Hand-over after my visit to the line builder who equips body shops for several car makers. He wants a six-axis handling robot on its own pedestal, to carry panels between racks, presses and weld fixtures. His framework order is for 600 a year, spread over many plants.

**What it must do**
- Carry 110 kg at the tool flange, with the load's centre up to 250 mm ahead of the flange and 200 mm off its axis. Another 50 kg of valves rides above the elbow.
- Reach 2,980 mm from the swing axis to the wrist centre. Stations stand all round, so there may be no dead sector.
- Turn the three main axes at 100°/s or more and the wrist axes at 170°/s. Return to a taught point within 0.1 mm.
- Have mechanical stops on the first three axes that hold at full load and speed.

**What it must fit**
- Mounting face 1,950 mm above the floor, level with arms already on the line; floor plot 1,350 mm square. Some arms go on existing steelwork with four M24 on a 616 mm square.
- Tool flange to ISO 9409-1-125-6-M10.
- Grippers take 6 bar air by an 8 mm hose and CAN with 24 V on M12, both picked up at the elbow.
- The cabinet exists: 400 V, with one power and one signal plug of size 24B.
- The plants' hoists lift 1,200 kg, so the arm without pedestal stays below that.

**Conditions**
- Weld dust and coolant, 5 to 45 °C, three shifts, inside a fence. IP65, the wrist IP67.
- A plant fitter must swap an arm or motor and restore its zero without measuring gear.
- The pedestal's sides are closed, but open for cable work.

**Our side:** we are a foundry with a machine shop. We cannot finish gear flanks after hardening, and one casting takes at most twelve risers and twelve chills.

**Design reasoning**

**Where the forearm's moment goes**

For the loads at rest I take both links level with the hand stretched out. The load's centre then lies 1,425 + 230 + 250 = 1,905 mm ahead of the elbow, so it pulls with 110 × 9.81 × 1.905 = 2,060 N m. The forearm's own weight adds about 850, which makes 2,900 N m.

With a motor and reducer in the elbow, the shoulder would carry all of that. It would also carry the drive itself: 26 kg of motor and 41 kg of reducer at 1.16 m, or 770 N m. Together with the links' weight that comes to over 8,000 N m, and the largest reducer I want in the shoulder holds 4,900 continuously.

So I leave the elbow's drive on the column and turn the forearm by a parallelogram. A crank and an elbow lever, both 310 mm long, are joined by a rod. The forearm's moment then goes through the crank into the column, and the lower arm's drive only carries weights as if they hung at the elbow. I estimate 209 kg of elbow, tube and wrist. With 110 and 50 kg on top, 369 × 9.81 × 1.16 = 4,200 N m, and arm and rod bring it to about 4,840.

That leaves 60 N m, or 5 kg at the elbow. It settles the materials: ductile iron up to the elbow, aluminium A356 for the structural castings beyond it. The forearm tube weighs 16 kg in aluminium and would weigh 43 in iron.

The price is range. The parallelogram must stay about 20° from flat and from shut, so only some 130° of the forearm's travel is free at each setting of the lower arm. Reach must be worked out at that limit. The wrist lies √(1,425² + 250²) = 1,447 mm from the elbow, 16° off the arm's line. With the shoulder 400 mm out, that gives 400 + √(1,160² + 1,447² + 2 × 1,160 × 1,447 × cos 16°) = 2,982 mm.

There the rod pulls with 2,900 / (0.31 × sin 21°) = 26 kN. It runs 150 mm beside the arm's middle, so the arm's ear bearing sees 26 × 260 / 187 = 36 kN. An 80 × 140 × 40 spherical roller bearing, rated at about 270 kN static, also forgives misalignment between the two shoulder reducers. The rod is bowed to clear the crank's hub. Elbow and rod pivots have pairs of taper roller bearings clamped on ground spacers, because play there would show at the tool.

Each shoulder cheek carries one motor and one reducer. The arm's is 211:1: 4,840 / 211 / 0.82 = 28 N m, of the 32 that the motor holds at standstill; 110°/s takes 3,870 rpm. The crank's is 185:1 and needs 19 N m.

**A full turn, with the cables in the middle**

The bundle is 26 mm thick and has to twist half a turn each way, so the swing axis must be hollow. A motor on the axis would block it. I stand the motor 165 mm behind, with a 22:88 gear pair into a hollow 45:1 reducer. The cables pass a steel sleeve with plastic mouths 78 mm wide, and twist over 1,160 mm.

A fixed stop would cost a dead sector. A 56 mm lug and two 80 mm buffers on a radius of 268 mm already take 46°. Instead the buffers push a steel dog along a curved track, which lets them pass; the axis runs ±180° and stops at ±182°. I estimate 3.9 kJ at full speed, stretched and loaded. One buffer takes that in about 50 mm, with 200 kN at the end. Dog, lug and the 15 mm track cover with its sixteen M10 have to bear it; their stresses are still to be worked out.

The same blow twists the pedestal with 200 × 0.268 = 54 kN m, or 30 kN of shear in each side. Posts and rails alone would have to take that in bending, so each bay has a diagonal. The pedestal is sawn tube and laser-cut plate in S235, with eight screwed panels and twelve M20 anchors. Its feet span 1,220 mm. A 17 mm mounting plate is faced before it is stitch-welded on, and its dowel holes are reamed afterwards.

**A wrist without electrics**

Motors in the wrist would put plugs and brakes where coolant hits, and their cables would twist with the forearm's ±280°. I put all three behind the elbow, where they also balance some of the forearm. Three 34:102 gear pairs drive concentric shafts. The outer one turns the forearm through 35:1, so 105:1 in all. The middle one tilts the wrist by a mitre pair and 35:1. The inner one reaches the tool flange through mitre and spur pairs and 30:1, so 90:1.

The load's centre is √(480² + 200²) = 520 mm from the tilt axis, which gives 561 N m, and about 600 with the hand's own weight. That is under the 700 rated, and asks 600 / 105 / 0.82 = 7 N m of an 8.5 N m motor. The flange axis holds 1,079 × 0.2 = 216 of 410 N m. The forearm reducer's bearings see about 2,800 N m of tilt against 3,900.

We cannot finish flanks after hardening, so the teeth are cut first and get play for distortion. On the tilt axis, 0.26 mm in the spur mesh, 0.10 in each of two splines and 0.16 in the mitres add up to 0.019 rad ahead of the reducer. Divided by 35 and taken at 230 mm, that is 0.13 mm at the flange on reversal. On the swing axis, 0.32 mm at the wheel's radius of 132 mm, divided by 45, makes 0.16 mm at full reach. Shims and ground spacers set the mitres.

**Making it**

At 600 a year patterns pay, but metal dies for hollow pieces of this size do not. The large pieces are sand cast with 1.5° of draft or so, and milled on seats only. Walls have to feed the thick places within our risers and chills. That is why the elbow housing's pinion lobes have 20 mm walls next to its 24 mm back plate. Whether each casting stays within twelve of each isn't shown, and has to be worked out. The pivots' pins, sleeves and spacers are turned from 42CrMo4; spur gears are hobbed and mitre gears milled in 16MnCr5, then case hardened. Motors, reducers, bearings, seals and buffers are bought.

**Cables, assembly, service**

One loom runs from a connector box in the base through the swing axis and the lower arm to the motors behind the elbow. A small board in the box feeds the encoders. Air and CAN end under a hood at the elbow.

Base, swing reducer and column go together first. Crank, rod and lower arm are joined by their bearings, hoisted into the column's fork and bolted to their reducers. Forearm and wrist are built on the bench and pinned on, and the loom goes in last. Four M16 eye bolts lift the finished arm. Two dowels locate it on its pedestal, and a gauge pin through a pair of reamed holes on each axis restores zero.

**Against the brief**

One change asked for below is not in the model yet, and holds up its release: stops on axes 2 and 3 that bear full load and speed.

- Payload: to be tested. At rest axis 2 holds an estimated 4,840 of 4,900 N m, a margin of 1 % that a few kilograms of casting would use up, so the castings must be weighed before release, and lightened if over. Accelerating may take an estimated 8,200, under the peak of 11,000; the cycle at full reach is to be tested.
- Reach: open until the rod's buffer is resized for the stops. With the present one it is 2,982 mm, 2 mm more than asked, 1° before the rod meets it; each degree lost there costs 3 mm. No dead sector: met, with ±180° of swing.
- Speed: to be tested. The main axes are geared for 110°/s, but lifting the full load at full reach that fast takes 28 N m × 405 rad/s = 11 kW from a 5.5 kW motor, so it can only be a short burst, still to be worked out from the motor's torque curve. Wrist axes, designed for 190 and 230°/s, to be tested: motor 6 needs some 3,650 rpm when all three turn, and its order must name that speed.
- Repeatability: to be tested for points approached from one side. Missed from both sides, wherever the load doesn't hold the flanks together: the lost motion, 0.13 mm from the tilt axis's gears and 0.16 mm from the swing axis's, plus the reducers' own, is the weak spot. So the controller brings the axes to each taught point from the same side, which costs some cycle time.
- Stops: swing laid out for full speed, but not shown until its strength at 200 kN is worked out, then to be tested. Axes 2 and 3 missed: their buffers only cushion an overrun or a released brake. These buffers, and the iron that meets them, must be sized for full load and speed, with the energy still to be worked out. Taller ones cost travel, and at the rod also reach, which has 2 mm to spare. Heavier iron on arm, rod or elbow must fit into the 60 N m that axis 2 has left.
- Mounting face at 1,950 mm, floor plot 1,220 of 1,350 mm, four M24 on 616 mm, tool flange with six M10 on 125 mm, two 24B plugs, 8 mm air and M12 CAN at the elbow: met. Existing steelwork needs two reamed dowel holes.
- Arm mass: about 1,070 of 1,200 kg, met by estimate. The pedestal adds up to some 860 kg against the 700 I allowed, but the brief sets no limit for it, and the hoists can lift it by itself.
- IP65 and IP67, temperature: to be tested. Motor ratings usually end at 40 °C, so the maker must first confirm motor 2's torque at 45.
- Three shifts: to be tested. The weakest wrist bearing lasts an estimated 13,000 h at constant rated torque and top speed. That is 540 days round the clock: the buyer must be asked what life he needs, and the real cycle worked out.
- Swap and zero without measuring gear: provided for, to be tested.
- Closed pedestal that opens: its eight panels unscrew, but a cable arch in one panel and a 40 mm gap above the floor stay open. The buyer must say whether that counts as closed.

Freeing a trapped person needs a hand-held brake release unit, since the arm has no keys for it. One with its own battery comes with every arm, hangs outside the fence and frees one brake at a time while a button is held. Every axis but the swing can sink or turn under the load when freed, so a hoist must hold arm and load first, as it must before a motor comes off with its brake.

design.py (build123d, millimetres) builds the pieces and their assembly, and ends with product, the parts list, where each made piece names the folder of its shop programs. Part 1 of 5:

FILE: design.py
"""Six-axis handling robot with a parallelogram elbow drive, 110 kg at 2,980 mm, on its pedestal. It faces -x."""
import math
from functools import cache
from typing import NamedTuple

from build123d import *


PX, NX, PY, NY, UP, DOWN = (1, 0, 0), (-1, 0, 0), (0, 1, 0), (0, -1, 0), (0, 0, 1), (0, 0, -1)
ABOVE, BELOW = (Align.CENTER, Align.CENTER, Align.MIN), (Align.CENTER, Align.CENTER, Align.MAX)
PITCH = {3: 0.5, 4: 0.7, 5: 0.8, 6: 1, 8: 1.25, 10: 1.5, 12: 1.75, 16: 2, 20: 2.5, 24: 3, 40: 1.5, 60: 2}  # ISO 261; the last two for DIN 981 nuts
TAP_DRILL = {3: 2.5, 4: 3.3, 5: 4.2, 6: 5, 8: 6.8, 10: 8.5, 12: 10.2, 16: 14, 20: 17.5, 24: 21}


def facing(way, x=0, y=0, z=0):
    """The plane through a point that looks along one of the six ways."""
    return Plane((x, y, z), x_dir=PY if way[0] else PX, z_dir=way)


def polar(radius, angle):
    return radius * math.cos(math.radians(angle)), radius * math.sin(math.radians(angle))


def circle_of(radius, count, first=0):
    return [polar(radius, first + 360 * k / count) for k in range(count)]


def three_groups(radius, each, step, first=0):
    """A cycloidal reducer's carrier screws: one group between each two of its three crankshafts."""
    return [polar(radius, first + 120 * g + step * (k - (each - 1) / 2)) for g in range(3) for k in range(each)]


def grooved(pilot, at, end, play=None):
    """Steps of a pilot with the groove for an O-ring."""
    d = pilot - (play or SLIP)
    return [(d, at - GROOVE_W / 2), (pilot - 2 * GROOVE_DEPTH, at + GROOVE_W / 2), (d, end)]


def cone_spacer(bearing, low, high, lead=0):
    """The ring between two taper cones. It is ground to the length that gives their preload, so that they can be clamped solid."""
    return Turned(low, [(bearing[0] + 7, high)], [(bearing[0] + 2 * WIDE_SLIP, high)], lead)


class Holes(NamedTuple):
    """Like holes in one face. With a thread length, d is the thread; sink is a counterbore's diameter and depth."""
    face: Plane
    spots: list
    d: float
    depth: float
    thread: float = 0
    sink: tuple = (0, 0)

    def places(self, lift=0):
        return [self.face.location * Pos(u, v, lift) for u, v in self.spots]

    def seats(self):
        return self.places(-self.sink[1])


class Bore(NamedTuple):
    """A stepped bore in a face: (diameter, depth) from the mouth inward, with a lead-in chamfer."""
    face: Plane
    steps: list
    lead: float = 1


class Groove(NamedTuple):
    """A groove in a face for an O-ring of this inner diameter."""
    face: Plane
    d: float

    def seat(self):
        return self.face.offset(CORD / 2 - GROOVE_DEPTH).location


class Turned(NamedTuple):
    """A stepped round piece along z from start: (diameter, where that step ends), outside and inside."""
    start: float
    outside: list
    inside: list = []
    lead: float = 0.5


class Teeth(NamedTuple):
    """Involute teeth from low to high along z, the first on +x; each is thinner by the backlash."""
    module: float
    count: int
    low: float
    high: float
    angle: float = 20
    backlash: float = 0.13


class Strip(NamedTuple):
    """A bent strip: (bend before it, straight length) for each leg; holes are (leg, along, across, diameter)."""
    t: float
    width: float
    legs: list
    holes: list


class Cheek(NamedTuple):
    """One side of the shoulder with its reducer. Distances count outward from the middle of the fork."""
    plane: Plane
    radius: float
    inner: float
    seat: float
    case_d: float
    pilot: float
    ring: list
    carrier_r: float
    carrier_spots: list


# ---------------------------------------------------------------- axes
PEDESTAL_H = 1950
SHOULDER_OUT, SHOULDER_UP = 400, 830
ARM_L = 1160
ELBOW_OFFSET = 250
FOREARM_L = 1425  # the wrist centre reaches 2,980 with the parallelogram 21 degrees short of flat
WRIST_L = 230
CRANK_L, CRANK_DROP = 310, 5  # crank and elbow lever, and their angle under the forearm's line
ROD_Y = 150
AXIS_1_END, AXIS_2_RANGE, AXIS_3_RANGE = 180, (15, 185), (-166, 80)  # the lower arm from level backward, the forearm from level forward
OVERRUN = 2  # the controller ends axes 1 to 3 so many degrees before their buffers touch
ELBOW_STOPS = (-131.5, 5)  # from parked: the rod meets a buffer 20 degrees before the parallelogram lies flat, and 23 before it shuts
DRAFT = 1.5
SWING_BUFFER = (80, 80, 12)  # diameter, height and stud
BUFFER, STRETCH_PAD, FOLD_PAD = (60, 30, 10), (50, 30, 10), (50, 40, 10)  # of axes 2 and 3, and of the parallelogram
ARM_RISE = 18  # parked: the lower arm leans back, this far above level
FOREARM_RISE = 5.5
AXIS_2 = Pos(-SHOULDER_OUT, 0, SHOULDER_UP)
ARM_PARKED, CRANK_PARKED, TILT_PARKED = AXIS_2 * Rot(0, -ARM_RISE, 0), AXIS_2 * Rot(0, FOREARM_RISE + CRANK_DROP, 0), Rot(0, -FOREARM_RISE, 0)
# Parked, a gauge pin passes through a pair of reamed holes across each axis. The works store the angles at which the pins slide in, and the encoders are zeroed by them.
ZERO_PINS = (10, 10, 10, 8, 8, 5)

# ---------------------------------------------------------------- pedestal
PEDESTAL_W, PLATE_T = 1010, 25
MOUNT_W, MOUNT_T, MOUNT_BORE = 900, 17, 640  # faced, and then stitch-welded on, clamped flat
MOUNT_CLAMPS = [(x, y) for x in (-400, -130, 130, 400) for y in (-410, 410)]  # for the mill's screws
FRAME_H = PEDESTAL_H - MOUNT_T - PLATE_T
POST_W, POST_WALL = 100, 8
POST_L = FRAME_H - PLATE_T
FRAME_HALF = 500
RAIL_W, RAIL_H, RAIL_WALL = 60, 100, 5
RAIL_L = 2 * (FRAME_HALF - POST_W)
RAIL_LEVELS = (130, 995, 1425, FRAME_H - RAIL_H // 2)
SKIN_T, SKIN_GAP, SKIN_HOLE = 2, 2, 7
BEAM_Y, BEAM_L = 255, 2 * (FRAME_HALF - SKIN_T - RAIL_W)  # two beams carry the top plate beside the robot's feet
BRACE_W, BRACE_WALL, BRACE_Y, BRACE_SLOPES = 50, 4, 455, (40, 16)  # a diagonal in the lower bay and in each upper one
RAIL_HOLE_SPAN, RAIL_HOLE_RISE = 375, 25
SKIN_W = RAIL_L - 2 * SKIN_GAP
SKIN_BOTTOM, SKIN_TOP = 40, FRAME_H - 8
LOWER_SCREWS = [(k * RAIL_HOLE_SPAN, RAIL_LEVELS[1] - RAIL_HOLE_RISE) for k in (-1, 0, 1)] + [(k * RAIL_HOLE_SPAN, RAIL_LEVELS[0] - RAIL_HOLE_RISE) for k in (-1, 1)]
UPPER_SCREWS = [(k * RAIL_HOLE_SPAN, z + side * RAIL_HOLE_RISE) for z, side in zip(RAIL_LEVELS[1:], (1, 1, -1)) for k in (-1, 0, 1) if k or z != RAIL_LEVELS[2]]
ARCH_SCREWS = [(u, RAIL_LEVELS[0] - RAIL_HOLE_RISE) for u in (-100, 100)]
CABLE_ARCH_W, CABLE_ARCH_Z, CABLE_ARCH_H = 120, 90, 185
PULL_W, PULL_H, PULL_Z = 90, 30, 1775
FOOT_W, FOOT_AT = 370, 425
ANCHORS = [(145, 145), (-145, 145), (145, -145)]
ANCHOR_HOLES = Holes(facing(UP, z=PLATE_T), ANCHORS, 26, PLATE_T)
GUSSET_W, GUSSET_H, GUSSET_T = 95, 440, 15
PEDESTAL_BORE = 400

# ---------------------------------------------------------------- bearings and seals: bore, outside, width
EAR_BEARING, EAR_GROOVE = (80, 140, 40), (76.5, 2.65)  # BS2-2216-2RS, and DIN 471 for its journal; the outer ring floats in the ear
ELBOW_BEARING, ELBOW_CUP, ELBOW_SEAL, ELBOW_NUT = (60, 95, 23), 17.5, (75, 95, 10), (60, 80, 11)  # 32012, KMK12
ROD_BEARING, ROD_CUP, ROD_SEAL, ROD_NUT = (40, 68, 19), 14.5, (50, 68, 7), (40, 58, 11)  # 32008, KMK8
ROD_GROOVE = (71, 2.65)  # DIN 472; each pair of the rod's cups lies in one through bore, with a circlip between
ROD_CIRCLIP = (60, ROD_GROOVE[0], 2.5)
ELBOW_CUP_AT, ROD_CUP_AT = 64, ROD_CIRCLIP[2] / 2  # from the pivot's middle
MOTOR_SEAL, SHAFT_5_SEAL, TRUNNION_SEAL, END_CAP = (60, 80, 8), (45, 60, 10), (70, 85, 7), (22, 4)
SHAFT_4_BEARING, SHAFT_5_BEARING, SHAFT_6_BEARING, TAIL_BEARING = (80, 100, 10), (40, 52, 7), (20, 37, 9), (30, 47, 9)  # 61816, 61808, 61904, 61906
PINION_5_BEARING, PINION_6_NEEDLES, PINION_6_BEARING = (50, 80, 16), (25, 42, 17), (25, 42, 9)  # 6010, NA 4905, 61905
NEEDLE_TRACK = 30
SPHERICAL_RIB, SPHERICAL_RACE, SPHERICAL_ROWS = 92, 128, 30  # the ear bearing's inner ring and outer race, and the width of its rollers
TRUNNION_BEARING, CROSS_BEARING, CROSS_CUP = (60, 85, 13), (20, 42, 15), 12  # 61912, 32004
SLIP, WIDE_SLIP, END_PLAY = 0.04, 0.1, 0.5  # of a pilot that centres gears, of one that doesn't, and behind a floating bearing
TIGHT, RING_FIT, CUP_FIT, SLEEVE_FIT = 0.02, 0.012, 0.07, 0.09  # interference of a ground hub or a roller bearing's inner ring, a ball bearing's ring (k5, N7), a taper cup and the cable sleeve
PRESS = 0.05  # of steel in a light wall: pivot pins and sleeves in their ears, the cross shafts' cups, and the seal tracks
KEY_PLAY = 0.09  # a motor pinion's keyway is D10 after DIN 6885, broached near the top of that band
SHIM = 0.5  # behind each mitre gear, picked from 0.3 to 0.7 to set its mesh
CORD, GROOVE_W, GROOVE_DEPTH, GROOVE_AT = 3, 4, 2.3, 12  # O-rings, their grooves, and how far those on a reducer's pilot lie from its flange
RING_LEAD_L, RING_LEAD_ANGLE = 3, 20  # the lead-in for an O-ring after ISO 3601-2
DOWEL_SLOT = 2  # by how much the slot for a cover's second dowel is longer than wide
PLUG_SEAT = (18, 2)  # the spot face under a grease plug and its bonded seal
COVER_GASKET_T, SQUEEZED = 1, 0.8  # flat gaskets are drawn down to this part of their thickness
COVER_GAP = SQUEEZED * COVER_GASKET_T

# ---------------------------------------------------------------- servo motors
MAIN_FLANGE, MAIN_PILOT, MAIN_SPOTS, MAIN_SHAFT, MAIN_KEY = 176, 114.3, circle_of(100, 4, 45), (35, 65), (10, 3)  # frame 180, key DIN 6885
MAIN_LENGTHS = (18, 220, 280, 318)  # to the back of the flange, the stator, the brake and the encoder
WRIST_FLANGE, WRIST_PILOT, WRIST_SPOTS, WRIST_SHAFT, WRIST_KEY = 126, 110, circle_of(72.5, 4, 45), (24, 58), (8, 3)  # frame 130
WRIST_LENGTHS = (12, 118, 160, 195)
SHAFT_THREADS = {MAIN_SHAFT: (12, 28), WRIST_SHAFT: (8, 19)}  # DIN 332-2
SHAFT_SHOULDER, SOCKET_SPAN, SOCKET_RISE, SOCKET_REACH = 8, 17, 20, 30
SOCKET_SIDES = [(-90, -90, 1), (90, -90, 1), (-90, 90, -1), (0, 0, -1), (180, 0, 1), (90, 0, 1)]  # each motor's sockets: side, swivel, and which is for power

# ---------------------------------------------------------------- base and axis 1; z from the mounting face
BASE_H, BASE_HALF, BASE_RIM_Z, BASE_WALL = 250, 378, 5, 14
BASE_OUTSIDE = [(0, BASE_RIM_Z), (482, BASE_RIM_Z), (480, 50, 14), (352, 84, 40), (310, 226, 24), (230, 234, 6), (229, BASE_H), (0, BASE_H)]
BASE_INSIDE = [(0, -10), (464, -10), (462, 38, 8), (339, 71, 50), (298, 210, 14), (0, 214)]
BASE_ARCH = [(-210, -20), (210, -20), (100, 46, 120), (-100, 46, 120)]
BASE_BOLT, BASE_FOOT_R, BASE_FOOT_H = 308, 35, 80
BASE_FEET = [(a * BASE_BOLT, b * BASE_BOLT) for a in (1, -1) for b in (1, -1)]
BASE_BOLT_HOLES, BASE_BOLT_CORE = Holes(facing(UP, z=BASE_FOOT_H), BASE_FEET, 28, BASE_FOOT_H, sink=(50, 2)), 22
BASE_DOWEL_SPOTS = [(340, -272), (-340, -272)]  # for a round pin and a diamond pin
BOX_X, BOX_HALF, BOX_H = 430, 172, 222
BOX_BACK, BOX_ROOM_W, BOX_FRONT_WALL = 218, 300, 24  # the connector box is shut off from the hollow of the base
GLAND_SIZE, GLAND_BORE = (96, 96, 16), 56
GLAND_HOLES = Holes(facing(NX, BOX_BACK, 0, 108), [(u, v) for u in (-38, 38) for v in (-38, 38)], 6, BASE_WALL, BASE_WALL)
PANEL_W, PANEL_H, PANEL_Z, PANEL_T, GASKET_T = 310, 180, 118, 4, 2
WINDOW_W, WINDOW_H = 266, 136
PANEL_SPOTS = [(u, v) for u in (-145, 0, 145) for v in (-80, 80)]
SOCKET_AT, SOCKET_CUT, SOCKET_SPOTS = (-32, -98), (35, 112), [(u, v) for u in (-16, 16) for v in (-65, 65)]  # power, signal: housing 24B
BULKHEAD_AT, BULKHEAD_D, BULKHEAD_PITCH, BULKHEAD_L, BULKHEAD_HOLE = [(80, -46), (114, -46)], 16, 1.5, 18, 16.5  # air and fieldbus for the gripper
PANEL_EARTH_AT = (2, -48)
BOARD_AT, BOARD_SIZE, BOARD_SPOTS, BOARD_LIFT = (66, 22), (122, 80, 1.6), [(u, v) for u in (-56, 56) for v in (-35, 35)], 10
CELL_HOLDER_AT, CELL_HOLDER_PEGS, PEG_HOLE = (-55, -20), [(2.75, 6), (49.23, -6)], 2.64  # for an AA cell
INDEX_X, INDEX_Z, INDEX_W, INDEX_H, INDEX_T = -322, 212, 190, 26, 3
CASE_1_R, CASE_1_PILOT, CASE_1_FLANGE, CASE_1_SPOTS = 220, 390, 32, circle_of(208, 24, 7.5)
CASE_1_BOTTOM, CASE_1_TOP, CARRIER_1_R, CARRIER_1_BAND = 215, 312, 176, 197
CARRIER_1_SPOTS = three_groups(160, 4, 20, 60)
BASE_SEAT = Bore(facing(UP, z=BASE_H), [(CASE_1_PILOT, 42)])
BASE_RING = Holes(BASE_SEAT.face, CASE_1_SPOTS, 12, 29, 23)
BASE_DOWELS = Holes(facing(DOWN), [(x, -y) for x, y in BASE_DOWEL_SPOTS], 16, 22)
BASE_CLAMPS = Holes(facing(UP, z=240), [polar(268, a) for a in (60, 120, 240, 300)], 8.5, 40)  # for the mill's screws
# Parked, the robot is craned by four DIN 580 M16 eye bolts round its centre of gravity: two on the cheeks and two on the base. They come out before it runs.
EYE_BOLT, EYE_SEAT = (16, 34, 30), 40  # thread, depth of drill and of tap for a shank of 27; machined seat for a collar of 35
BASE_EYES = Holes(facing(UP, z=234), [polar(268, a) for a in (-67.5, 67.5)], EYE_BOLT[0], EYE_BOLT[2] + 6, EYE_BOLT[2] + 6, (EYE_SEAT, 6))
BASE_PANEL_HOLES = Holes(facing(PX, BOX_X, 0, PANEL_Z), PANEL_SPOTS, 6, 19, 15)
BASE_INDEX_HOLES = Holes(facing(NX, INDEX_X, 0, INDEX_Z), [(-70, 0), (70, 0)], 6, 16, 12)
BASE_EARTH_HOLE, EARTH_LUG_T = Holes(facing(PX, BOX_BACK + 26, -105, 80), [(0, 0)], 6, 18, 14), 1
CASE_1_DRAIN = Holes(facing(PY, 0, CASE_1_R, BASE_H + CASE_1_FLANGE / 2), [(0, 0)], 10, CASE_1_R - CARRIER_1_R + 1, 10)
ZERO_1_AT = polar(244, 240)
BASE_ZERO = Holes(facing(UP, *ZERO_1_AT, 234), [(0, 0)], ZERO_PINS[0], 14)
# The stop of axis 1. The column's buffers push a dog along a curved track behind the reducer, which lets them pass half a turn either way
# Stretched out, loaded and at full speed the robot holds 3.9 kJ. A buffer takes that in 50 mm, with 200 kN at the end, which lug, dog and cover bear.
STOP_R, STOP_Z, STOP_LUG, STOP_TOE = 268, 313, (84, 110, 56), 15  # the lug's width, height and thickness; its faces turn the buffers in along their circle
DOG_SWING, DOG_ARC = 31, 12  # its travel and its foot, in degrees to either side
DOG_FOOT, DOG_NECK, DOG_HORN, DOG_PAD, DOG_COVER = (56, 22), (42, 18), (76, 78), (100, 60), (94, 15)  # across the track, and high
DOG_TRACK, DOG_PLAY, HORN_CORNER, HORN_RELIEF = facing(UP, STOP_R, 0, BASE_H), 0.4, 3, 9
DOG_COVER_HOLES = Holes(facing(UP, z=BASE_H), [polar(STOP_R + aside, s * angle) for aside in (-38, 38) for s in (-1, 1) for angle in (10, 15.5, 21, 43)], 10, 25, 20)  # closest where the dog's heel lifts
LIMIT_HOLES = Holes(facing(UP, z=234), [polar(STOP_R, s * (82.5 + 15 * k)) for s in (-1, 1) for k in range(5)], 12, 25, 25, (24, 6))  # for blocks that narrow the range

# ---------------------------------------------------------------- column, axes 2 and 3
COLUMN_Z, DECK_Z, PAD_Z, LIP_Z = 350, 425, 450, 640
FORK_Y, OUTPUT_U, LEG_U = 45, 155, 190  # the fork's middle lies between arm and crank
COLUMN_NEAR, COLUMN_FAR, COLUMN_WALL = -228, 290, 20
BELLY_FAR, BELLY_LEAN, FAR_TOE = 212, 15, 244
CRANK_ANVIL_X = -456  # the inside of the belly's front wall, which the crank's buffer meets
COLUMN_BELLY = [(-316, 360, 110), (-200, 360), (-200, 800), (-330, 900), (-480, 880), (-556, 775), (-492, 650, 120), (-479, 483, 90)]
COLUMN_LEG = [(-268, 356, 8), (80, 356, 14), (80, 440, 60), (-108, 790, 60), (-330, 900, 20), (-268, 600, 20)]
COLUMN_ROOM = [(-310, 381, 90), (-200, 381, 10), (-190, DECK_Z, 10), (330, DECK_Z), (330, 1080), (CRANK_ANVIL_X, 1080), (CRANK_ANVIL_X, 570), (-460, 550), (-459, 493, 60)]
COLUMN_HOLLOW = [(-300, 412, 60), (-215, 412, 20), (-215, 690, 12), (-330, 618, 150), (-452, 616, 14), (-452, 500, 60)]
BELLY_CORNER = [(150, 370), (260, 370), (260, 620), (214, 450)]  # the wall that stays in its far corner
COLUMN_RECESS = [(-190, 400, 14), (56, 400, 14), (56, 436, 20), (-128, 772, 12), (-190, 690, 60)]
COLUMN_POCKETS = [[(-184, 406, 10), (-106, 406, 10), (-106, 550, 10), (-184, 550, 10)], [(-86, 406, 10), (30, 406, 10), (30, 468, 10), (-12, 545, 10), (-86, 545, 10)]]
RECESS_FLOOR, POCKET_FLOOR = 44, 20  # from the leg's inner face
CABLE_WINDOW = Bore(facing(PY, -25, FORK_Y + LEG_U + POCKET_FLOOR, 452), [(50, POCKET_FLOOR)], 0)  # in the far leg
COLUMN_FOOT = [(0, COLUMN_Z), (200, COLUMN_Z), (200, 353), (232, 354, 5), (232, 384, 8), (190, 392, 12), (186, DECK_Z + 10), (0, DECK_Z + 14)]
WHEEL_1_TEETH, PINION_1_TEETH = Teeth(3, 88, 0, 32, backlash=0.16), Teeth(3, 22, 51, 86, backlash=0.16)
MOTOR_1_X = WHEEL_1_TEETH.module * (PINION_1_TEETH.count + WHEEL_1_TEETH.count) / 2
GEAR_ROOM_D, GEAR_ROOM_Z, WHEEL_1_Z, WHEEL_1_PILOT, SLEEVE_D = 284, 405, 365, 130, 100
CASE_FLANGE, CHEEK_DEPTH, CARRIER_BACK, MOTOR_FACE = 35, 60, 50, 95  # outward from a cheek's seat
CARRIER_PILOT, SPIGOT_GROOVE, CASE_SPIGOT, SEAL_FLOOR, INPUT_GEAR_END = 130, 42, 48, 78, 135
CHEEKS = [Cheek(facing(NY, -SHOULDER_OUT, FORK_Y, SHOULDER_UP), 186, 167, 240, 325, 276, circle_of(150, 24, 7.5), 122, three_groups(100, 4, 20)),
          Cheek(facing(PY, -SHOULDER_OUT, FORK_Y, SHOULDER_UP), 165, 178, 220, 292, 244, circle_of(133, 20, 9), 108, three_groups(88, 4, 22))]
# The arm's reducer sets the axis. The crank's has play in its cheek: the ear bearing centres it, and its screws then clamp it.
CHEEK_SEATS = [Bore(c.plane.offset(c.seat + CHEEK_DEPTH), [(c.case_d + 1, CHEEK_DEPTH), (c.pilot + play, CHEEK_DEPTH + 37)]) for c, play in zip(CHEEKS, (0, 0.4))]
CHEEK_RINGS = [Holes(c.plane.offset(c.seat), c.ring, 12, 29, 23) for c in CHEEKS]
COLUMN_SEAT = Bore(facing(DOWN, z=COLUMN_Z), [(GEAR_ROOM_D, 8)])
COLUMN_RING = Holes(COLUMN_SEAT.face, CARRIER_1_SPOTS, 16, 37, 30)
MOTOR_1_SEAT = Bore(facing(UP, MOTOR_1_X, 0, PAD_Z), [(MAIN_PILOT, 8)])
MOTOR_1_HOLES = Holes(MOTOR_1_SEAT.face, MAIN_SPOTS, 12, 32, 26)
COLUMN_GROOVE, MOTOR_1_GROOVE = Groove(COLUMN_SEAT.face, 290), Groove(MOTOR_1_SEAT.face, 125)
SLEEVE_SEAT = Bore(facing(UP, z=DECK_Z + 8), [(SLEEVE_D, 29)])
COLUMN_DRAINS = Holes(facing(DOWN, z=COLUMN_Z), [(x, y) for x, w in ((-214, 40), (165, 135), (100, 185)) for y in (-w, w) if y < 180], 8.5, 48)  # they also hold it on the mill
COLUMN_CLAMPS = [Holes(facing(way, y=FORK_Y).offset(LEG_U + RECESS_FLOOR), [(x, -z * way[1]) for x, z in ((-160, 470), (-160, 520), (-165, 610), (-140, 690))], 8.5, RECESS_FLOOR + 1) for way in (NY, PY)]  # for the mill's screws
COLUMN_EYES = [Holes(facing(UP, -SHOULDER_OUT, y, SHOULDER_UP + c.radius + 25), [(0, 0)], *EYE_BOLT) for c, y in zip(CHEEKS, (-222, 292))]
COLUMN_BRACKET_HOLES = Holes(facing(UP, z=DECK_Z), [(x, -100) for x in (-70, 30)], 8, 16, 13.5)
COLUMN_CLIP_HOLE = Holes(facing(UP, -8, 205, DECK_Z + 16), [(0, 0)], 6, 16, 12)  # on a boss, in line with the window
COLUMN_EARTH_HOLE = COLUMN_CLIP_HOLE._replace(face=facing(UP, 40, 120, DECK_Z))
LEG_CLIP_HOLE = COLUMN_CLIP_HOLE._replace(face=facing(UP, -60, -168, 700).rotated((0, 62, 0)))  # on a pad on the near leg's back
COLUMN_PLUGS = Holes(facing(UP, z=DECK_Z), [(-60, 90), (-110, 40)], 10, 21, 21)  # grease in, air out
COLUMN_BUFFERS = [Holes(facing(way, -STOP_R, 0, STOP_Z).offset(STOP_LUG[2] / 2).rotated((0, 0, -way[1] * STOP_TOE)), [(0, 0)], SWING_BUFFER[2], 24.5, 21) for way in (NY, PY)]
ZERO_2_AT, ZERO_3_AT = Pos(212, 0, -84), Pos(230, 0, 0)  # on the lower arm and on the crank
COLUMN_ZEROS = [Holes(facing(DOWN, *ZERO_1_AT, COLUMN_Z), [(0, 0)], ZERO_PINS[0], 54),
                Holes(facing(NY, *(ARM_PARKED * ZERO_2_AT).position).offset(-COLUMN_NEAR), [(0, 0)], ZERO_PINS[1], 101),
                Holes(facing(PY, *(CRANK_PARKED * ZERO_3_AT).position).offset(COLUMN_FAR), [(0, 0)], ZERO_PINS[2], COLUMN_FAR - FORK_Y - LEG_U)]
TYPE_PLATE, TYPE_PLATE_AT = (84, 126, 1), (-318, 520)

# ---------------------------------------------------------------- lower arm; x from axis 2 to the elbow, z to its front
ARM_ROWS = [(0, -96, 100), (110, -104, 124), (230, -107, 132), (460, -103, 127), (690, -95, 117), (920, -86, 103), (1040, -78, 88), (ARM_L, -64, 64)]  # x, back, front
ARM_HALF, ARM_FACE, ARM_CORNER, ARM_WALL = 93, 97, 28, 10
ARM_ROD_CORNER = 46  # clears the lock nuts of the rod
ARM_HUB_R, ARM_EAR_R, ARM_HEAD_R, ARM_GAP = 130, 106, 72, 60
ARM_HUB_Y = FORK_Y - OUTPUT_U
ARM_WINDOWS, ARM_WINDOW = (520, 860), (170, 90)
ARM_HUB_SEAT = Bore(facing(NY, y=ARM_HUB_Y), [(CARRIER_PILOT, 8)])
ARM_RING = Holes(ARM_HUB_SEAT.face, CHEEKS[0].carrier_spots, 16, 37, 30)
ARM_EAR_SEAT = Bore(facing(PY, y=ARM_FACE), [(EAR_BEARING[1] + SLIP, ARM_FACE - ARM_GAP)])  # G7
ARM_HEAD_SEATS = [Bore(facing(way, ARM_L).offset(ARM_FACE), [(ELBOW_BEARING[1] - CUP_FIT, ARM_FACE - ELBOW_CUP_AT)]) for way in (NY, PY)]
ARM_CLIP_HOLE = Holes(facing(DOWN, ARM_WINDOWS[0], 20, 30), [(0, 0)], 6, 18, 14)
ARM_EARTH_HOLE = ARM_CLIP_HOLE._replace(face=facing(DOWN, ARM_WINDOWS[0] + 55, 28, 30))
ARM_ZERO = Holes(facing(NY, *ZERO_2_AT.position).offset(-ARM_HUB_Y), [(0, 0)], ZERO_PINS[1], 14)
EAR_LUGS = [polar(ARM_EAR_R + 2, angle) for angle in (95, 225)]
# The stops of axis 2: a lug on the arm's flank has a buffer on each side, and each meets an anvil on the column.
ARM_LUG, ARM_LUG_W, ARM_LUG_L, ARM_BUFFER_OUT = facing(NY, 230, -85, 14), 56, 108, 77
ARM_BUFFERS = [Holes(Plane(ARM_LUG.origin + (0, 0, s * ARM_LUG_W / 2), x_dir=PX, z_dir=(0, *polar(1, s * (90 + DRAFT)))), [(0, -s * ARM_BUFFER_OUT)], BUFFER[2], 22, 18) for s in (-1, 1)]
AXIS_2_STOPS = (AXIS_2_RANGE[0] - OVERRUN, AXIS_2_RANGE[1] + OVERRUN)
ANVILS = [AXIS_2 * Rot(0, -angle, 0) * holes.places(BUFFER[1])[0] for angle, holes in zip(AXIS_2_STOPS, ARM_BUFFERS)]
BACK_ANVIL, FRONT_ANVIL = [(-54, 0), (32, 0, 4), (32, 70), (-54, 24)], [(-74, 0), (30, 0, 4), (30, 22, 8), (-104, 62)]  # outward from the buffer's middle, and under the face
ANVIL_RIB = [(-64, 5), (-64, -80), (-32, -80, 8), (-10, 5)]
ANVIL_POCKET = facing(NY, -190, FORK_Y - LEG_U, 766)  # cores out the leg under the back anvil
ARM_CLAMPS = [Holes(facing(way).offset(ARM_HALF), [(x, -z * way[1]) for x, z in ((340, 0), (880, -25), (1000, 50))], 8.5, ARM_WALL + 1) for way in (NY, PY)]  # for the router's screws

# ---------------------------------------------------------------- crank and link rod
FORK_HALF, FORK_SLOT, FORK_R = 50, 32, 46
CRANK_DISC_R, CRANK_NECK_R = 128, 86
ROD_EYE_R, ROD_EYE_HALF, ROD_HALF = FORK_R, 29, 25
ROD_BLEND = 80  # from the shank into each eye, inside the forks
ROD_SIDE = [(0, 22), (0, -36), (540, -160, 700), (ARM_L, -36), (ARM_L, 34), (540, -62, 700)]  # bowed round the crank's hub at full reach
CRANK_SEAT = Bore(facing(PY, y=ROD_Y + FORK_HALF), [(CARRIER_PILOT, 8)])
CRANK_RING = Holes(CRANK_SEAT.face, CHEEKS[1].carrier_spots, 16, 36, 30)
ROD_PIN_SPOTS, ELBOW_PIN_SPOTS = circle_of(33, 3), circle_of(55, 6)
CRANK_EYE = Bore(facing(PY, CRANK_L, ROD_Y + FORK_HALF), [(ROD_SEAL[0], 2 * FORK_HALF)])
CRANK_PIN_HOLES = Holes(CRANK_EYE.face, ROD_PIN_SPOTS, 6, 19, 19)
JOURNAL_END, JOURNAL_SHOULDER, JOURNAL_BORE = 49, 91, 44
JOURNAL_GROOVE = facing(NY, y=ARM_FACE - EAR_BEARING[2])
CRANK_CLAMPS = Holes(CRANK_SEAT.face, [(200, 25), (200, -25), polar(114, 180), polar(114, 60), polar(114, 340)], 8.5, 100)  # for the mill's screws
CRANK_ZERO = Holes(facing(PY, *ZERO_3_AT.position).offset(ROD_Y + FORK_HALF), [(0, 0)], ZERO_PINS[2], FORK_HALF - FORK_SLOT)
STRETCH_SEAT = Pos(0, ROD_Y) * Rot(0, 28, 0) * Pos(0, 0, 97)  # a flat on the crank's hub
STRETCH_BUFFER = Holes(Plane(STRETCH_SEAT * Rot(DRAFT, 0, 0)), [(0, 0)], STRETCH_PAD[2], 22, 18)  # the rod meets it before the parallelogram lies flat
# The stop of axis 3: a web across the fork carries a buffer, which can give 17 mm against the column before iron meets iron
AXIS_3_STOP, CRANK_WEB = AXIS_3_RANGE[1] + OVERRUN, 28
CRANK_BUFFER = Holes(Plane(Rot(0, -AXIS_3_STOP - CRANK_DROP, 0) * facing(NX, SHOULDER_OUT + CRANK_ANVIL_X + BUFFER[1], ROD_Y, -224).location), [(0, 0)], BUFFER[2], 22, 18)
ROD_SEATS = [Bore(facing(way, x).offset(ROD_EYE_HALF), [(ROD_BEARING[1] - CUP_FIT, 2 * ROD_EYE_HALF)]) for way in (NY, PY) for x in (0, ARM_L)]
ROD_CLAMPS = Holes(facing(NY, y=-ROD_HALF), [(85, -16), (540, -104), (ARM_L - 85, -16)], 8.5, 2 * ROD_HALF + 1)  # for the router's screws

# ---------------------------------------------------------------- elbow housing; x backward along axis 4 from above the elbow
LEVER_X, LEVER_Z = polar(CRANK_L, -CRANK_DROP)[0], polar(CRANK_L, -CRANK_DROP)[1] - ELBOW_OFFSET
HOUSING_FRONT, HOUSING_PLATE, HOUSING_BACK, HOUSING_R = -65, 126, 150, 162
EAR_IN, EAR_OUT, EAR_FACE, EAR_R = 101, 133, 150, 72
LEVER_R = 64  # round the rod's pin
LOBE_FRONT, LOBE_WALL = 40, 20  # the walls of the two lobes feed the back plate in the mould
WHEEL_TEETH, PINION_TEETH = Teeth(2, 102, 0, 16), Teeth(2, 34, 0, 20)
MOTOR_ANGLES = (200, 340, 90)  # motors 4, 5 and 6 round the forearm's axis
MOTOR_SPOTS = [polar(WHEEL_TEETH.module * (PINION_TEETH.count + WHEEL_TEETH.count) / 2, a) for a in MOTOR_ANGLES]
WHEEL_PLANES = (174, 198, 224)  # where the teeth of wheels 4, 5 and 6 begin
GEAR_CASE = [(-212, -136, 56), (212, -136, 56), (212, 30, 56), (176, 88, 40), (176, 216, 26), (-176, 216, 26), (-176, 88, 40), (-212, 30, 56)]
GEAR_ROOM = [(-200, -124, 44), (200, -124, 44), (200, 27, 44), (164, 85, 52), (164, 204, 14), (-164, 204, 14), (-164, 85, 52), (-200, 27, 44)]
GEAR_CASE_SPOTS = [(s * y, z) for s in (-1, 1) for y, z in ((42, -117), (178, 46), (157, 120), (152, 192), (82, 197))]
GEAR_DOWEL_SPOTS = [(0, -122), (-160, 156)]
GEAR_CASE_LANDS = [(GEAR_CASE_SPOTS, 14), (GEAR_DOWEL_SPOTS, 11)]
GEAR_COVER_RIM, GEAR_COVER_X, GEAR_COVER_FLOOR = HOUSING_BACK, 275, 258  # its rim lies metal on metal, on a film of anaerobic flange sealant
CASE_4_D, CASE_4_PILOT, CASE_4_FLANGE, CASE_4_BACK, CASE_4_SPOTS = 318, 264, 30, -25, circle_of(147, 16, 11.25)
CARRIER_4_R, CARRIER_4_PILOT, CARRIER_4_SPOTS = 120, 166, three_groups(108, 5, 16, 30)
HOUSING_SEAT = Bore(facing(NX, HOUSING_FRONT), [(CASE_4_PILOT, 42)])
HOUSING_RING = Holes(HOUSING_SEAT.face, CASE_4_SPOTS, 10, 29, 24)
HOUSING_BEARING_SEAT = Bore(facing(PX, HOUSING_BACK), [(SHAFT_4_BEARING[1] - RING_FIT, SHAFT_4_BEARING[2])], 0.5)
HOUSING_COVER_HOLES = Holes(HOUSING_BEARING_SEAT.face, GEAR_CASE_SPOTS, 10, 25, 25)
HOUSING_DOWELS = Holes(HOUSING_BEARING_SEAT.face, GEAR_DOWEL_SPOTS, 8, 11)
HOUSING_EYES = [Bore(facing(way, 0, 0, -ELBOW_OFFSET).offset(EAR_FACE), [(ELBOW_SEAL[0], EAR_FACE - EAR_IN + 1)]) for way in (NY, PY)]
HOUSING_PIN_HOLES = [Holes(eye.face, ELBOW_PIN_SPOTS, 8, 21, 17) for eye in HOUSING_EYES]
LEVER_EYE = Bore(facing(PY, LEVER_X, ROD_Y + FORK_HALF, LEVER_Z), CRANK_EYE.steps)
LEVER_PIN_HOLES = CRANK_PIN_HOLES._replace(face=LEVER_EYE.face)
FOLD_BUFFER = Holes(facing(DOWN, 0, 138, -ELBOW_OFFSET).rotated((0, -10, 0)).offset(92), [(0, 0)], 10, 23, 19)  # the rod meets it before the parallelogram folds too far
LOAD_PAD = Holes(facing(UP, -28, 0, 202), [(0, -40), (0, 40)], 12, 26, 20)  # for the forearm's extra load
SERVICE_PAD = Holes(facing(PY, -18, 168, -60), [(0, -75), (0, 0), (0, 75)], 6, 19, 15)
ZERO_4_R, ZERO_LUG_R = 172, 12
HOUSING_ZERO = Holes(facing(NX, HOUSING_FRONT + 4, -ZERO_4_R), [(0, 0)], ZERO_PINS[3], 12)
EAR_RIB = [(-EAR_OUT + 6, -190), (-EAR_FACE + 3, -190), (-EAR_FACE + 3, -60), (-EAR_OUT + 6, -60)]
MOTOR_SEATS = [Bore(facing(PX, GEAR_COVER_X, y, z), [(WRIST_PILOT, GEAR_COVER_X - GEAR_COVER_FLOOR + 1)], 0.5) for y, z in MOTOR_SPOTS]
MOTOR_GROOVES = [Groove(seat.face, 115) for seat in MOTOR_SEATS]
MOTOR_HOLES = [Holes(seat.face, WRIST_SPOTS, 8, 18, 18) for seat in MOTOR_SEATS]
TAIL_SEAT = Bore(facing(NX, GEAR_COVER_FLOOR), [(TAIL_BEARING[1], TAIL_BEARING[2] + END_PLAY), (42, TAIL_BEARING[2] + 1.5)], 0.5)
GEAR_COVER_HOLES = Holes(facing(PX, GEAR_COVER_X), GEAR_CASE_SPOTS, 11, GEAR_COVER_X - GEAR_COVER_RIM, sink=(18, 11))
GEAR_COVER_DOWELS = Holes(facing(NX, GEAR_COVER_RIM), [(y, -z) for y, z in GEAR_DOWEL_SPOTS], 8, 11)
GEAR_COVER_PLUGS = Holes(GEAR_COVER_HOLES.face, [(-108, 130), (30, -80)], 10, 18, 18)
GEAR_COVER_BRACKET_HOLES = Holes(GEAR_COVER_HOLES.face, [(-36, -90), (-36, -66)], 6, 14, 12)
GEAR_COVER_EARTH_HOLE = GEAR_COVER_BRACKET_HOLES._replace(spots=[(10, -45)])
GEAR_COVER_CLIP_HOLE = Holes(facing(PY, GEAR_COVER_RIM, GEAR_CASE[1][0], -58).rotated((0, 0, -DRAFT)), [(114, 0)], 6, 14, 10)

# ---------------------------------------------------------------- forearm tube and wrist; x backward from the wrist centre
TUBE_ROOT, TUBE_END = FOREARM_L - 125, 255
TUBE_ROOT_R, TUBE_WAIST, TUBE_END_R, TUBE_WALL = 87, (70, 760), 62, 11
TUBE_FLANGE_R, TUBE_FLANGE_T, NECK_FLANGE_R, TUBE_END_T = 135, 25, 91, 22
NECK_SPOTS, NECK_DOWEL_SPOTS = circle_of(79, 10, 18), [(79, 0)]
NECK_R, BARREL_R, DRUM_R, WRIST_FLAT = 55, 60, 99, 92
DRUM_Y, SIDE_Y, SIDE_T = 122, 150, 22
BARREL_U, CASE_IN, TRUNNION_SEAT, CROSS_SEAT, TRUNNION_U, CASE_U, COVER_U = 58, 64, 74, 47, 92, 118, 145  # toward the near side
CROSS_WALL, CROSS_CUPS = 49, (CROSS_SEAT + CROSS_BEARING[2], 72)  # a cross shaft's two cups stand back to back in one through bore, each on a circlip
SEAL_JOURNAL_U, WRIST_COVER_RIM = 62, facing(NY, y=-CASE_U - COVER_GAP)
SPUR_TEETH = Teeth(2, 56, 97, 113)
CROSS_DROP = SPUR_TEETH.module * SPUR_TEETH.count
NOSE_R, NOSE_U, TOOL_T = 99, 180, 20
WRIST_CASE, WRIST_RIM_R, SPUR_ROOM_R = [(0, 0, 87), (0, -CROSS_DROP, 82)], 104, 62  # two circles, (x, z, radius)
WRIST_CASE_SPOTS = [(74, -31), *[polar(74, a) for a in (30, 90, 150)], (-74, -31)] + [(polar(71, a)[0], polar(71, a)[1] - CROSS_DROP) for a in (172, 238, 302, 8)]
CASE_5_PILOT, CASE_5_BACK, CASE_5_FLANGE, CASE_5_SPOTS, CARRIER_5_R, CARRIER_5_SPOTS = 154, 72, 24, circle_of(87, 10), 68, three_groups(54, 3, 26, 30)
CASE_6_R, CASE_6_PILOT, CASE_6_BACK, CASE_6_FLANGE, CASE_6_SPOTS, CARRIER_6_R, CARRIER_6_SPOTS = 98, 146, 158, 40, circle_of(89, 8, 22.5), 64, circle_of(50, 12, 15)
SIDE_PILOT, CARTRIDGE_D, CARTRIDGE_COLLAR, CARTRIDGE_LIP, CARTRIDGE_SPOTS = 60, 90, 118, 6, circle_of(52, 6)
BRIDGE_SPOTS, BRIDGE_DOWEL_SPOTS = [(x, v) for x in (-38, 38) for v in (121, 151)], [(-14, 136), (14, 136)]
TOOL_D, TOOL_PCD, TOOL_PILOT = 160, 125, 80  # ISO 9409-1-125-6-M10
CIRCLIP_GROOVE, TRUNNION_GROOVE = (44.5, 1.85), (57, 2.15)  # DIN 472 for a bore of 42 and DIN 471 for a shaft of 60
CROSS_GROOVES = (CROSS_CUPS[0], CROSS_CUPS[1] - CIRCLIP_GROOVE[1])
TUBE_SEATS = [Bore(facing(PX, TUBE_ROOT), [(CARRIER_4_PILOT, 8)]), Bore(facing(NX, TUBE_END), [(CARTRIDGE_COLLAR, CARTRIDGE_LIP + END_PLAY)])]
TUBE_HOLES = [Holes(TUBE_SEATS[0].face, CARRIER_4_SPOTS, 11, TUBE_FLANGE_T), Holes(TUBE_SEATS[1].face, NECK_SPOTS, 9, TUBE_END_T)]
TUBE_DOWEL = Holes(TUBE_SEATS[1].face, NECK_DOWEL_SPOTS, 8, 11)
TUBE_ZERO = Holes(TUBE_SEATS[0].face, [(-ZERO_4_R, 0)], ZERO_PINS[3], TUBE_FLANGE_T)
NECK_SEAT = Bore(facing(PX, TUBE_END), [(CARTRIDGE_COLLAR, CARTRIDGE_LIP + SHIM)], 0.5)
CARTRIDGE_SEAT = Bore(NECK_SEAT.face.offset(-CARTRIDGE_LIP - SHIM), [(CARTRIDGE_D, 90)])
CARTRIDGE_THREADS = Holes(CARTRIDGE_SEAT.face, CARTRIDGE_SPOTS, 5, 19, 16)
NECK_EYE = Holes(facing(UP, TUBE_END - 15, 0, NECK_FLANGE_R + 10), [(0, 0)], 6, 12, 9)  # for a hose guide
NECK_HOLES, NECK_DOWEL = Holes(NECK_SEAT.face, NECK_SPOTS, 8, 24, 21), Holes(NECK_SEAT.face, NECK_DOWEL_SPOTS, 8, 11)
TUBE_GROOVE, NECK_GROOVE = Groove(TUBE_SEATS[0].face, 180), MOTOR_1_GROOVE._replace(face=NECK_SEAT.face)
DRUM_SEAT = Bore(facing(PY, y=DRUM_Y), [(CASE_5_PILOT, DRUM_Y - CASE_5_BACK + 2)])
DRUM_HOLES = Holes(DRUM_SEAT.face, CASE_5_SPOTS, 8, 23, 19)
CROSS_SEATS = [Bore(facing(NY, 0, -TRUNNION_U, z), [(CROSS_BEARING[1] - PRESS, TRUNNION_U - CROSS_WALL)], 0.5) for z in (0, -CROSS_DROP)]

TILT_SEAT = Bore(facing(NY, y=-TRUNNION_U), [(TRUNNION_BEARING[1], TRUNNION_U - CASE_IN + 1)])
TILT_COVER_HOLES = Holes(facing(NY, y=-CASE_U), WRIST_CASE_SPOTS, 6, 17, 13)
NOSE_SEAT = Bore(facing(DOWN, z=-NOSE_U - 16), [(2 * CASE_6_R + 4, 16), (CASE_6_PILOT, NOSE_U - CASE_6_BACK + 18)])
NOSE_HOLES = Holes(facing(DOWN, z=-NOSE_U), CASE_6_SPOTS, 8, 25, 22)
BRIDGE_HOLES, BRIDGE_DOWELS = Holes(facing(PY, y=SIDE_Y), BRIDGE_SPOTS, 10, 28, 23), Holes(facing(PY, y=SIDE_Y), BRIDGE_DOWEL_SPOTS, 8, 11)
GAUGE_HOLE = Holes(facing(UP, 0, -76, WRIST_RIM_R), [(0, 0)], 6, 16, 12)  # for a measuring target
BARREL_PLUGS = [Holes(facing(way, y=5).offset(BARREL_R + 2), [(0, 0)], 10, 13, 13, PLUG_SEAT) for way in (UP, DOWN)]  # grease in and out for reducer 5 and its mitres
NOSE_PLUGS = [Holes(facing(way, z=-148).offset(WRIST_FLAT), [(0, 0)], 10, 24, 24, PLUG_SEAT) for way in (PX, NX)]  # the same for reducer 6
TILT_ZERO = Holes(facing(DOWN, 0, 110, -168), [(0, 0)], ZERO_PINS[4], 65)
DRUM_ZERO = Holes(Plane(TILT_PARKED * TILT_ZERO.face.offset(-74).location), [(0, 0)], ZERO_PINS[4], 9)
CASE_6_ZERO = Holes(facing(PX, CASE_6_R, 0, WRIST_L - 15), [(0, 0)], ZERO_PINS[5], 19)
TOOL_ZERO = Holes(CASE_6_ZERO.face.offset(TOOL_D / 2 - CASE_6_R), [(0, 0)], ZERO_PINS[5], 7)
WRIST_COVER_HOLES = Holes(facing(NY, y=-COVER_U), WRIST_CASE_SPOTS, 6.6, COVER_U - CASE_U - COVER_GAP, sink=(11, 7))
WRIST_COVER_PLUGS = Holes(WRIST_COVER_HOLES.face, [(0, 36), (0, -CROSS_DROP - 36)], 10, 13, 13)
SIDE_SEAT = Bore(facing(NY, y=SIDE_Y), [(SIDE_PILOT, 7)])
SIDE_HOLES = Holes(facing(PY, y=SIDE_Y + SIDE_T), CARRIER_5_SPOTS + BRIDGE_SPOTS, 11, SIDE_T, sink=(18, 11))
SIDE_DOWELS = Holes(SIDE_SEAT.face, [(x, -v) for x, v in BRIDGE_DOWEL_SPOTS], 8, 11)

# ---------------------------------------------------------------- turned pieces
SLEEVE_TIP, SLEEVE_GROOVE = 98, 230
CABLE_SLEEVE = Turned(200, [(SLEEVE_TIP - 0.3, SLEEVE_GROOVE - 2), (SLEEVE_TIP - 2 * GROOVE_DEPTH, SLEEVE_GROOVE + 2), (SLEEVE_TIP - 0.3, 400), (SLEEVE_D + SLEEVE_FIT, DECK_Z + 8), (108, DECK_Z + 16)], [(88, DECK_Z + 16)])
BEAD_AT, LIP_END = 20, 24  # behind the end of the sleeve: a guard's snap bead, and the tip of its thin lip
BEAD_GROOVE = (89.4, BEAD_AT - 0.2, LIP_END)  # in the sleeve's bore: diameter, from, to
SLEEVE_GUARD = [(43.6, -LIP_END), (44.4, -BEAD_AT - 1), (44.4, -BEAD_AT), (44.05, -BEAD_AT), (44.05, 0), (48, 0), (48, 5), (47, 6)], [(42.8, -LIP_END), (42.8, -14), (39, -8), (39, -2), (41, 3), (45, 6)]  # a bell mouth at each end of the sleeve
WINDOW_GUARD = [(24.5, -22), (25.05, -21), (25.05, 0), (29, 0), (29, 5), (28, 6)], [(23, -22), (20, -16), (20, -2), (22, 3), (26, 6)]  # and one in the far leg's window
WHEEL_1 = Turned(0, [(270, 32)], [(WHEEL_1_PILOT, 16), (200, 32)])
WHEEL_1_HOLES = Holes(facing(UP, z=16), circle_of(77, 8), 9, 16)
PINION_1 = Turned(SHAFT_SHOULDER, [(56, PINION_1_TEETH.low), (72, PINION_1_TEETH.high)], [(MAIN_SHAFT[0] + SLIP / 2, MAIN_SHAFT[1] + 1), (45, PINION_1_TEETH.high)])
MOTOR_FLANGES = [Turned(CASE_FLANGE, [(c.case_d, 65), (c.pilot - 6, MOTOR_FACE)], [(c.pilot, CASE_SPIGOT + 1), (2 * c.carrier_r + 4, 69), (MOTOR_SEAL[1], SEAL_FLOOR), (70, MOTOR_FACE - 6), (MAIN_PILOT, MOTOR_FACE)], 1) for c in CHEEKS]
FLANGE_RINGS = [Holes(facing(UP, z=65), c.ring, 13.5, 30, sink=(20, 13)) for c in CHEEKS]
FLANGE_MOTOR_HOLES = Holes(facing(UP, z=MOTOR_FACE), MAIN_SPOTS, 12, 27, 27)
FLANGE_GROOVE = MOTOR_1_GROOVE._replace(face=FLANGE_MOTOR_HOLES.face)
FLANGE_PLUGS = Holes(facing(UP, z=MOTOR_FACE), circle_of(100, 2, 90), 10, 27, 27)
ROD_CONE, ELBOW_CONE = ROD_CUP_AT + ROD_BEARING[2], ELBOW_CUP_AT + ELBOW_BEARING[2]
# A pivot has no play: its pin is pressed into one ear and its sleeve into the other, with packing between ears and eye while they are drawn in.
# Cones and sleeve are tight on the pin, and the nut clamps them solid on the spacer.
ROD_SPACER, ELBOW_SPACER = cone_spacer(ROD_BEARING, -ROD_CUP_AT, ROD_CUP_AT), cone_spacer(ELBOW_BEARING, -ELBOW_CUP_AT, ELBOW_CUP_AT, 0.3)
ROD_PIN = Turned(-66, [(ROD_NUT[0], -52), (37.6, -48), (ROD_BEARING[0] + TIGHT, ROD_CONE), (ROD_SEAL[0] - SLIP, FORK_SLOT), (ROD_SEAL[0] + PRESS, FORK_HALF), (79, FORK_HALF + 8)], lead=1)
ROD_PIN_HOLES = Holes(facing(UP, z=FORK_HALF + 8), ROD_PIN_SPOTS, 6.6, 8)
ROD_SLEEVE = Turned(-53, [(ROD_SEAL[0] + PRESS, -FORK_SLOT), (ROD_SEAL[0] - SLIP, -ROD_CONE)], [(ROD_BEARING[0], -ROD_CONE)], 1)
ELBOW_PIN = Turned(-168, [(ELBOW_NUT[0], -151), (57, -146), (ELBOW_BEARING[0] + TIGHT, ELBOW_CONE), (ELBOW_SEAL[0] - SLIP, EAR_IN), (ELBOW_SEAL[0] + PRESS, EAR_FACE), (129, EAR_FACE + 16)], lead=1)
ELBOW_PIN_HOLES = Holes(facing(UP, z=EAR_FACE + 16), ELBOW_PIN_SPOTS, 9, 16, sink=(15, 9))
ELBOW_SLEEVE = Turned(-153, [(ELBOW_SEAL[0] + PRESS, -EAR_IN), (ELBOW_SEAL[0] - SLIP, -ELBOW_CONE)], [(ELBOW_BEARING[0], -ELBOW_CONE)], 1)
ELBOW_CAP = Turned(0, [(129, 26)], [(86, 21), (0, 26)], 1)
ELBOW_CAP_HOLES = Holes(facing(UP, z=26), ELBOW_PIN_SPOTS, 9, 26, sink=(15, 9))
# Hardened flanks would be honed, and the mitres lapped in pairs. Here teeth and splines are cut before hardening, with play for
# 0.1 % of growth and 0.1 of ovality in the quench. All of it lies ahead of a reducer, which divides it by 30 to 45
SPLINE_4, SPLINE_5, SPLINE_6 = Teeth(2, 36, 174, 190, 25, 0.06), Teeth(1.25, 26, 0, 22, 25, 0.05), Teeth(0.8, 22, 0, 18, 25, 0.04)  # as much again comes off the hub's teeth
WHEEL_5_PILOT, SHAFT_5_SEAT = 37, 156
SPLINE_4_FRONT = SPLINE_4._replace(low=-45, high=-20)
SHAFT_4 = Turned(-45, [(76, -20), (66, 136), (SHAFT_4_BEARING[0] + RING_FIT, HOUSING_BACK), (86, 154), (66, 174), (76, 190), (62, 192.65), (65, 196)], [(48, SHAFT_5_SEAT), (SHAFT_5_BEARING[1], 196)])
WHEEL_4 = Turned(154, [(96, WHEEL_PLANES[0]), (208, 190)], [(68, 190)])
WHEEL_5 = Turned(SHAFT_5_SEAT + SHAFT_5_BEARING[2], [(46, WHEEL_PLANES[1]), (208, 214), (52, 221)], [(WHEEL_5_PILOT, 188), (30, 212), (SHAFT_6_BEARING[1], 221)])
WHEEL_6 = Turned(221, [(26, WHEEL_PLANES[2]), (208, 240), (35, GEAR_COVER_FLOOR), (TAIL_BEARING[0] + RING_FIT, 267)], [(SHAFT_6_BEARING[0], 229), (16, GEAR_COVER_FLOOR), (23, 267)])
PINIONS = [Turned(SHAFT_SHOULDER, [(42, top - PINION_TEETH.high), (72, top), (42, top + 6)], [(WRIST_SHAFT[0] + SLIP / 2, top + 6)]) for top in (GEAR_COVER_X - x + 2 for x in WHEEL_PLANES)]
# A shaft end has splines, a run-out, a pilot for its wheel and a bearing seat, all hard; then, soft, the groove for a weld that is dressed flush, and a spigot for the tube.
# Each welded shaft is straightened until its seats run true within 0.03.
TUBE_5, TUBE_6, TUBE_6_SEAT = (40, 4), (20, 3), (15, 32)
STUB_5 = Turned(0, [(35, SPLINE_5.high), (29, 35), (WHEEL_5_PILOT + TIGHT, 48), (SHAFT_5_BEARING[0] + RING_FIT, 55), (43, 70), (35, 73), (TUBE_5[0] - 2 * TUBE_5[1] - SLIP, 113)], [(22, 113)])
STUB_6 = Turned(0, [(19.2, SPLINE_6.high), (15.4, 28), (SHAFT_6_BEARING[0] + RING_FIT, 46), (19.2, 61), (17, 64), (TUBE_6_SEAT[0] - SLIP, 94)])
STUB_6_HOLE = Holes(facing(DOWN), [(0, 0)], 6, 15, 12)
STUB_5_TIPS, STUB_6_TIPS = (84, FOREARM_L + 211), (59, FOREARM_L + 257)
TUBE_5_L, TUBE_6_L = (tips[1] - tips[0] - 2 * stub.outside[-2][1] for stub, tips in ((STUB_5, STUB_5_TIPS), (STUB_6, STUB_6_TIPS)))
# The lip seal of the elbow's gear room runs on a hard ring. Its seat is ground true to the tube's bore, and behind it the tube is relieved to let it pass.
TRACK_SEAT, TRACK_AT, TRACK_L = 39.2, TUBE_ROOT - 5 - STUB_5_TIPS[0] - STUB_5.outside[-2][1], 17
SHAFT_5_TUBE = Turned(0, [(TUBE_5[0], TRACK_AT), (TRACK_SEAT + PRESS, TRACK_AT + TRACK_L), (TRACK_SEAT - WIDE_SLIP, TUBE_5_L)], [(TUBE_5[0] - 2 * TUBE_5[1], TUBE_5_L)], 0)
SEAL_TRACK = Turned(0, [(SHAFT_5_SEAL[0], TRACK_L)], [(TRACK_SEAT, TRACK_L)])
TUBE_6_HOLES = [Holes(end, [(0, 0)], *TUBE_6_SEAT) for end in (facing(DOWN), facing(UP, z=TUBE_6_L))]
STEADY_BUSH = [(15.4, 0), (15.9, 0.5), (15.9, 29.5), (15.4, 30)], [(14.5, 0), (10.2, 6), (10.2, 24), (14.5, 30)]  # halves the inner shaft's span, which would whirl at its top speed
CARTRIDGE_GROOVE = 236
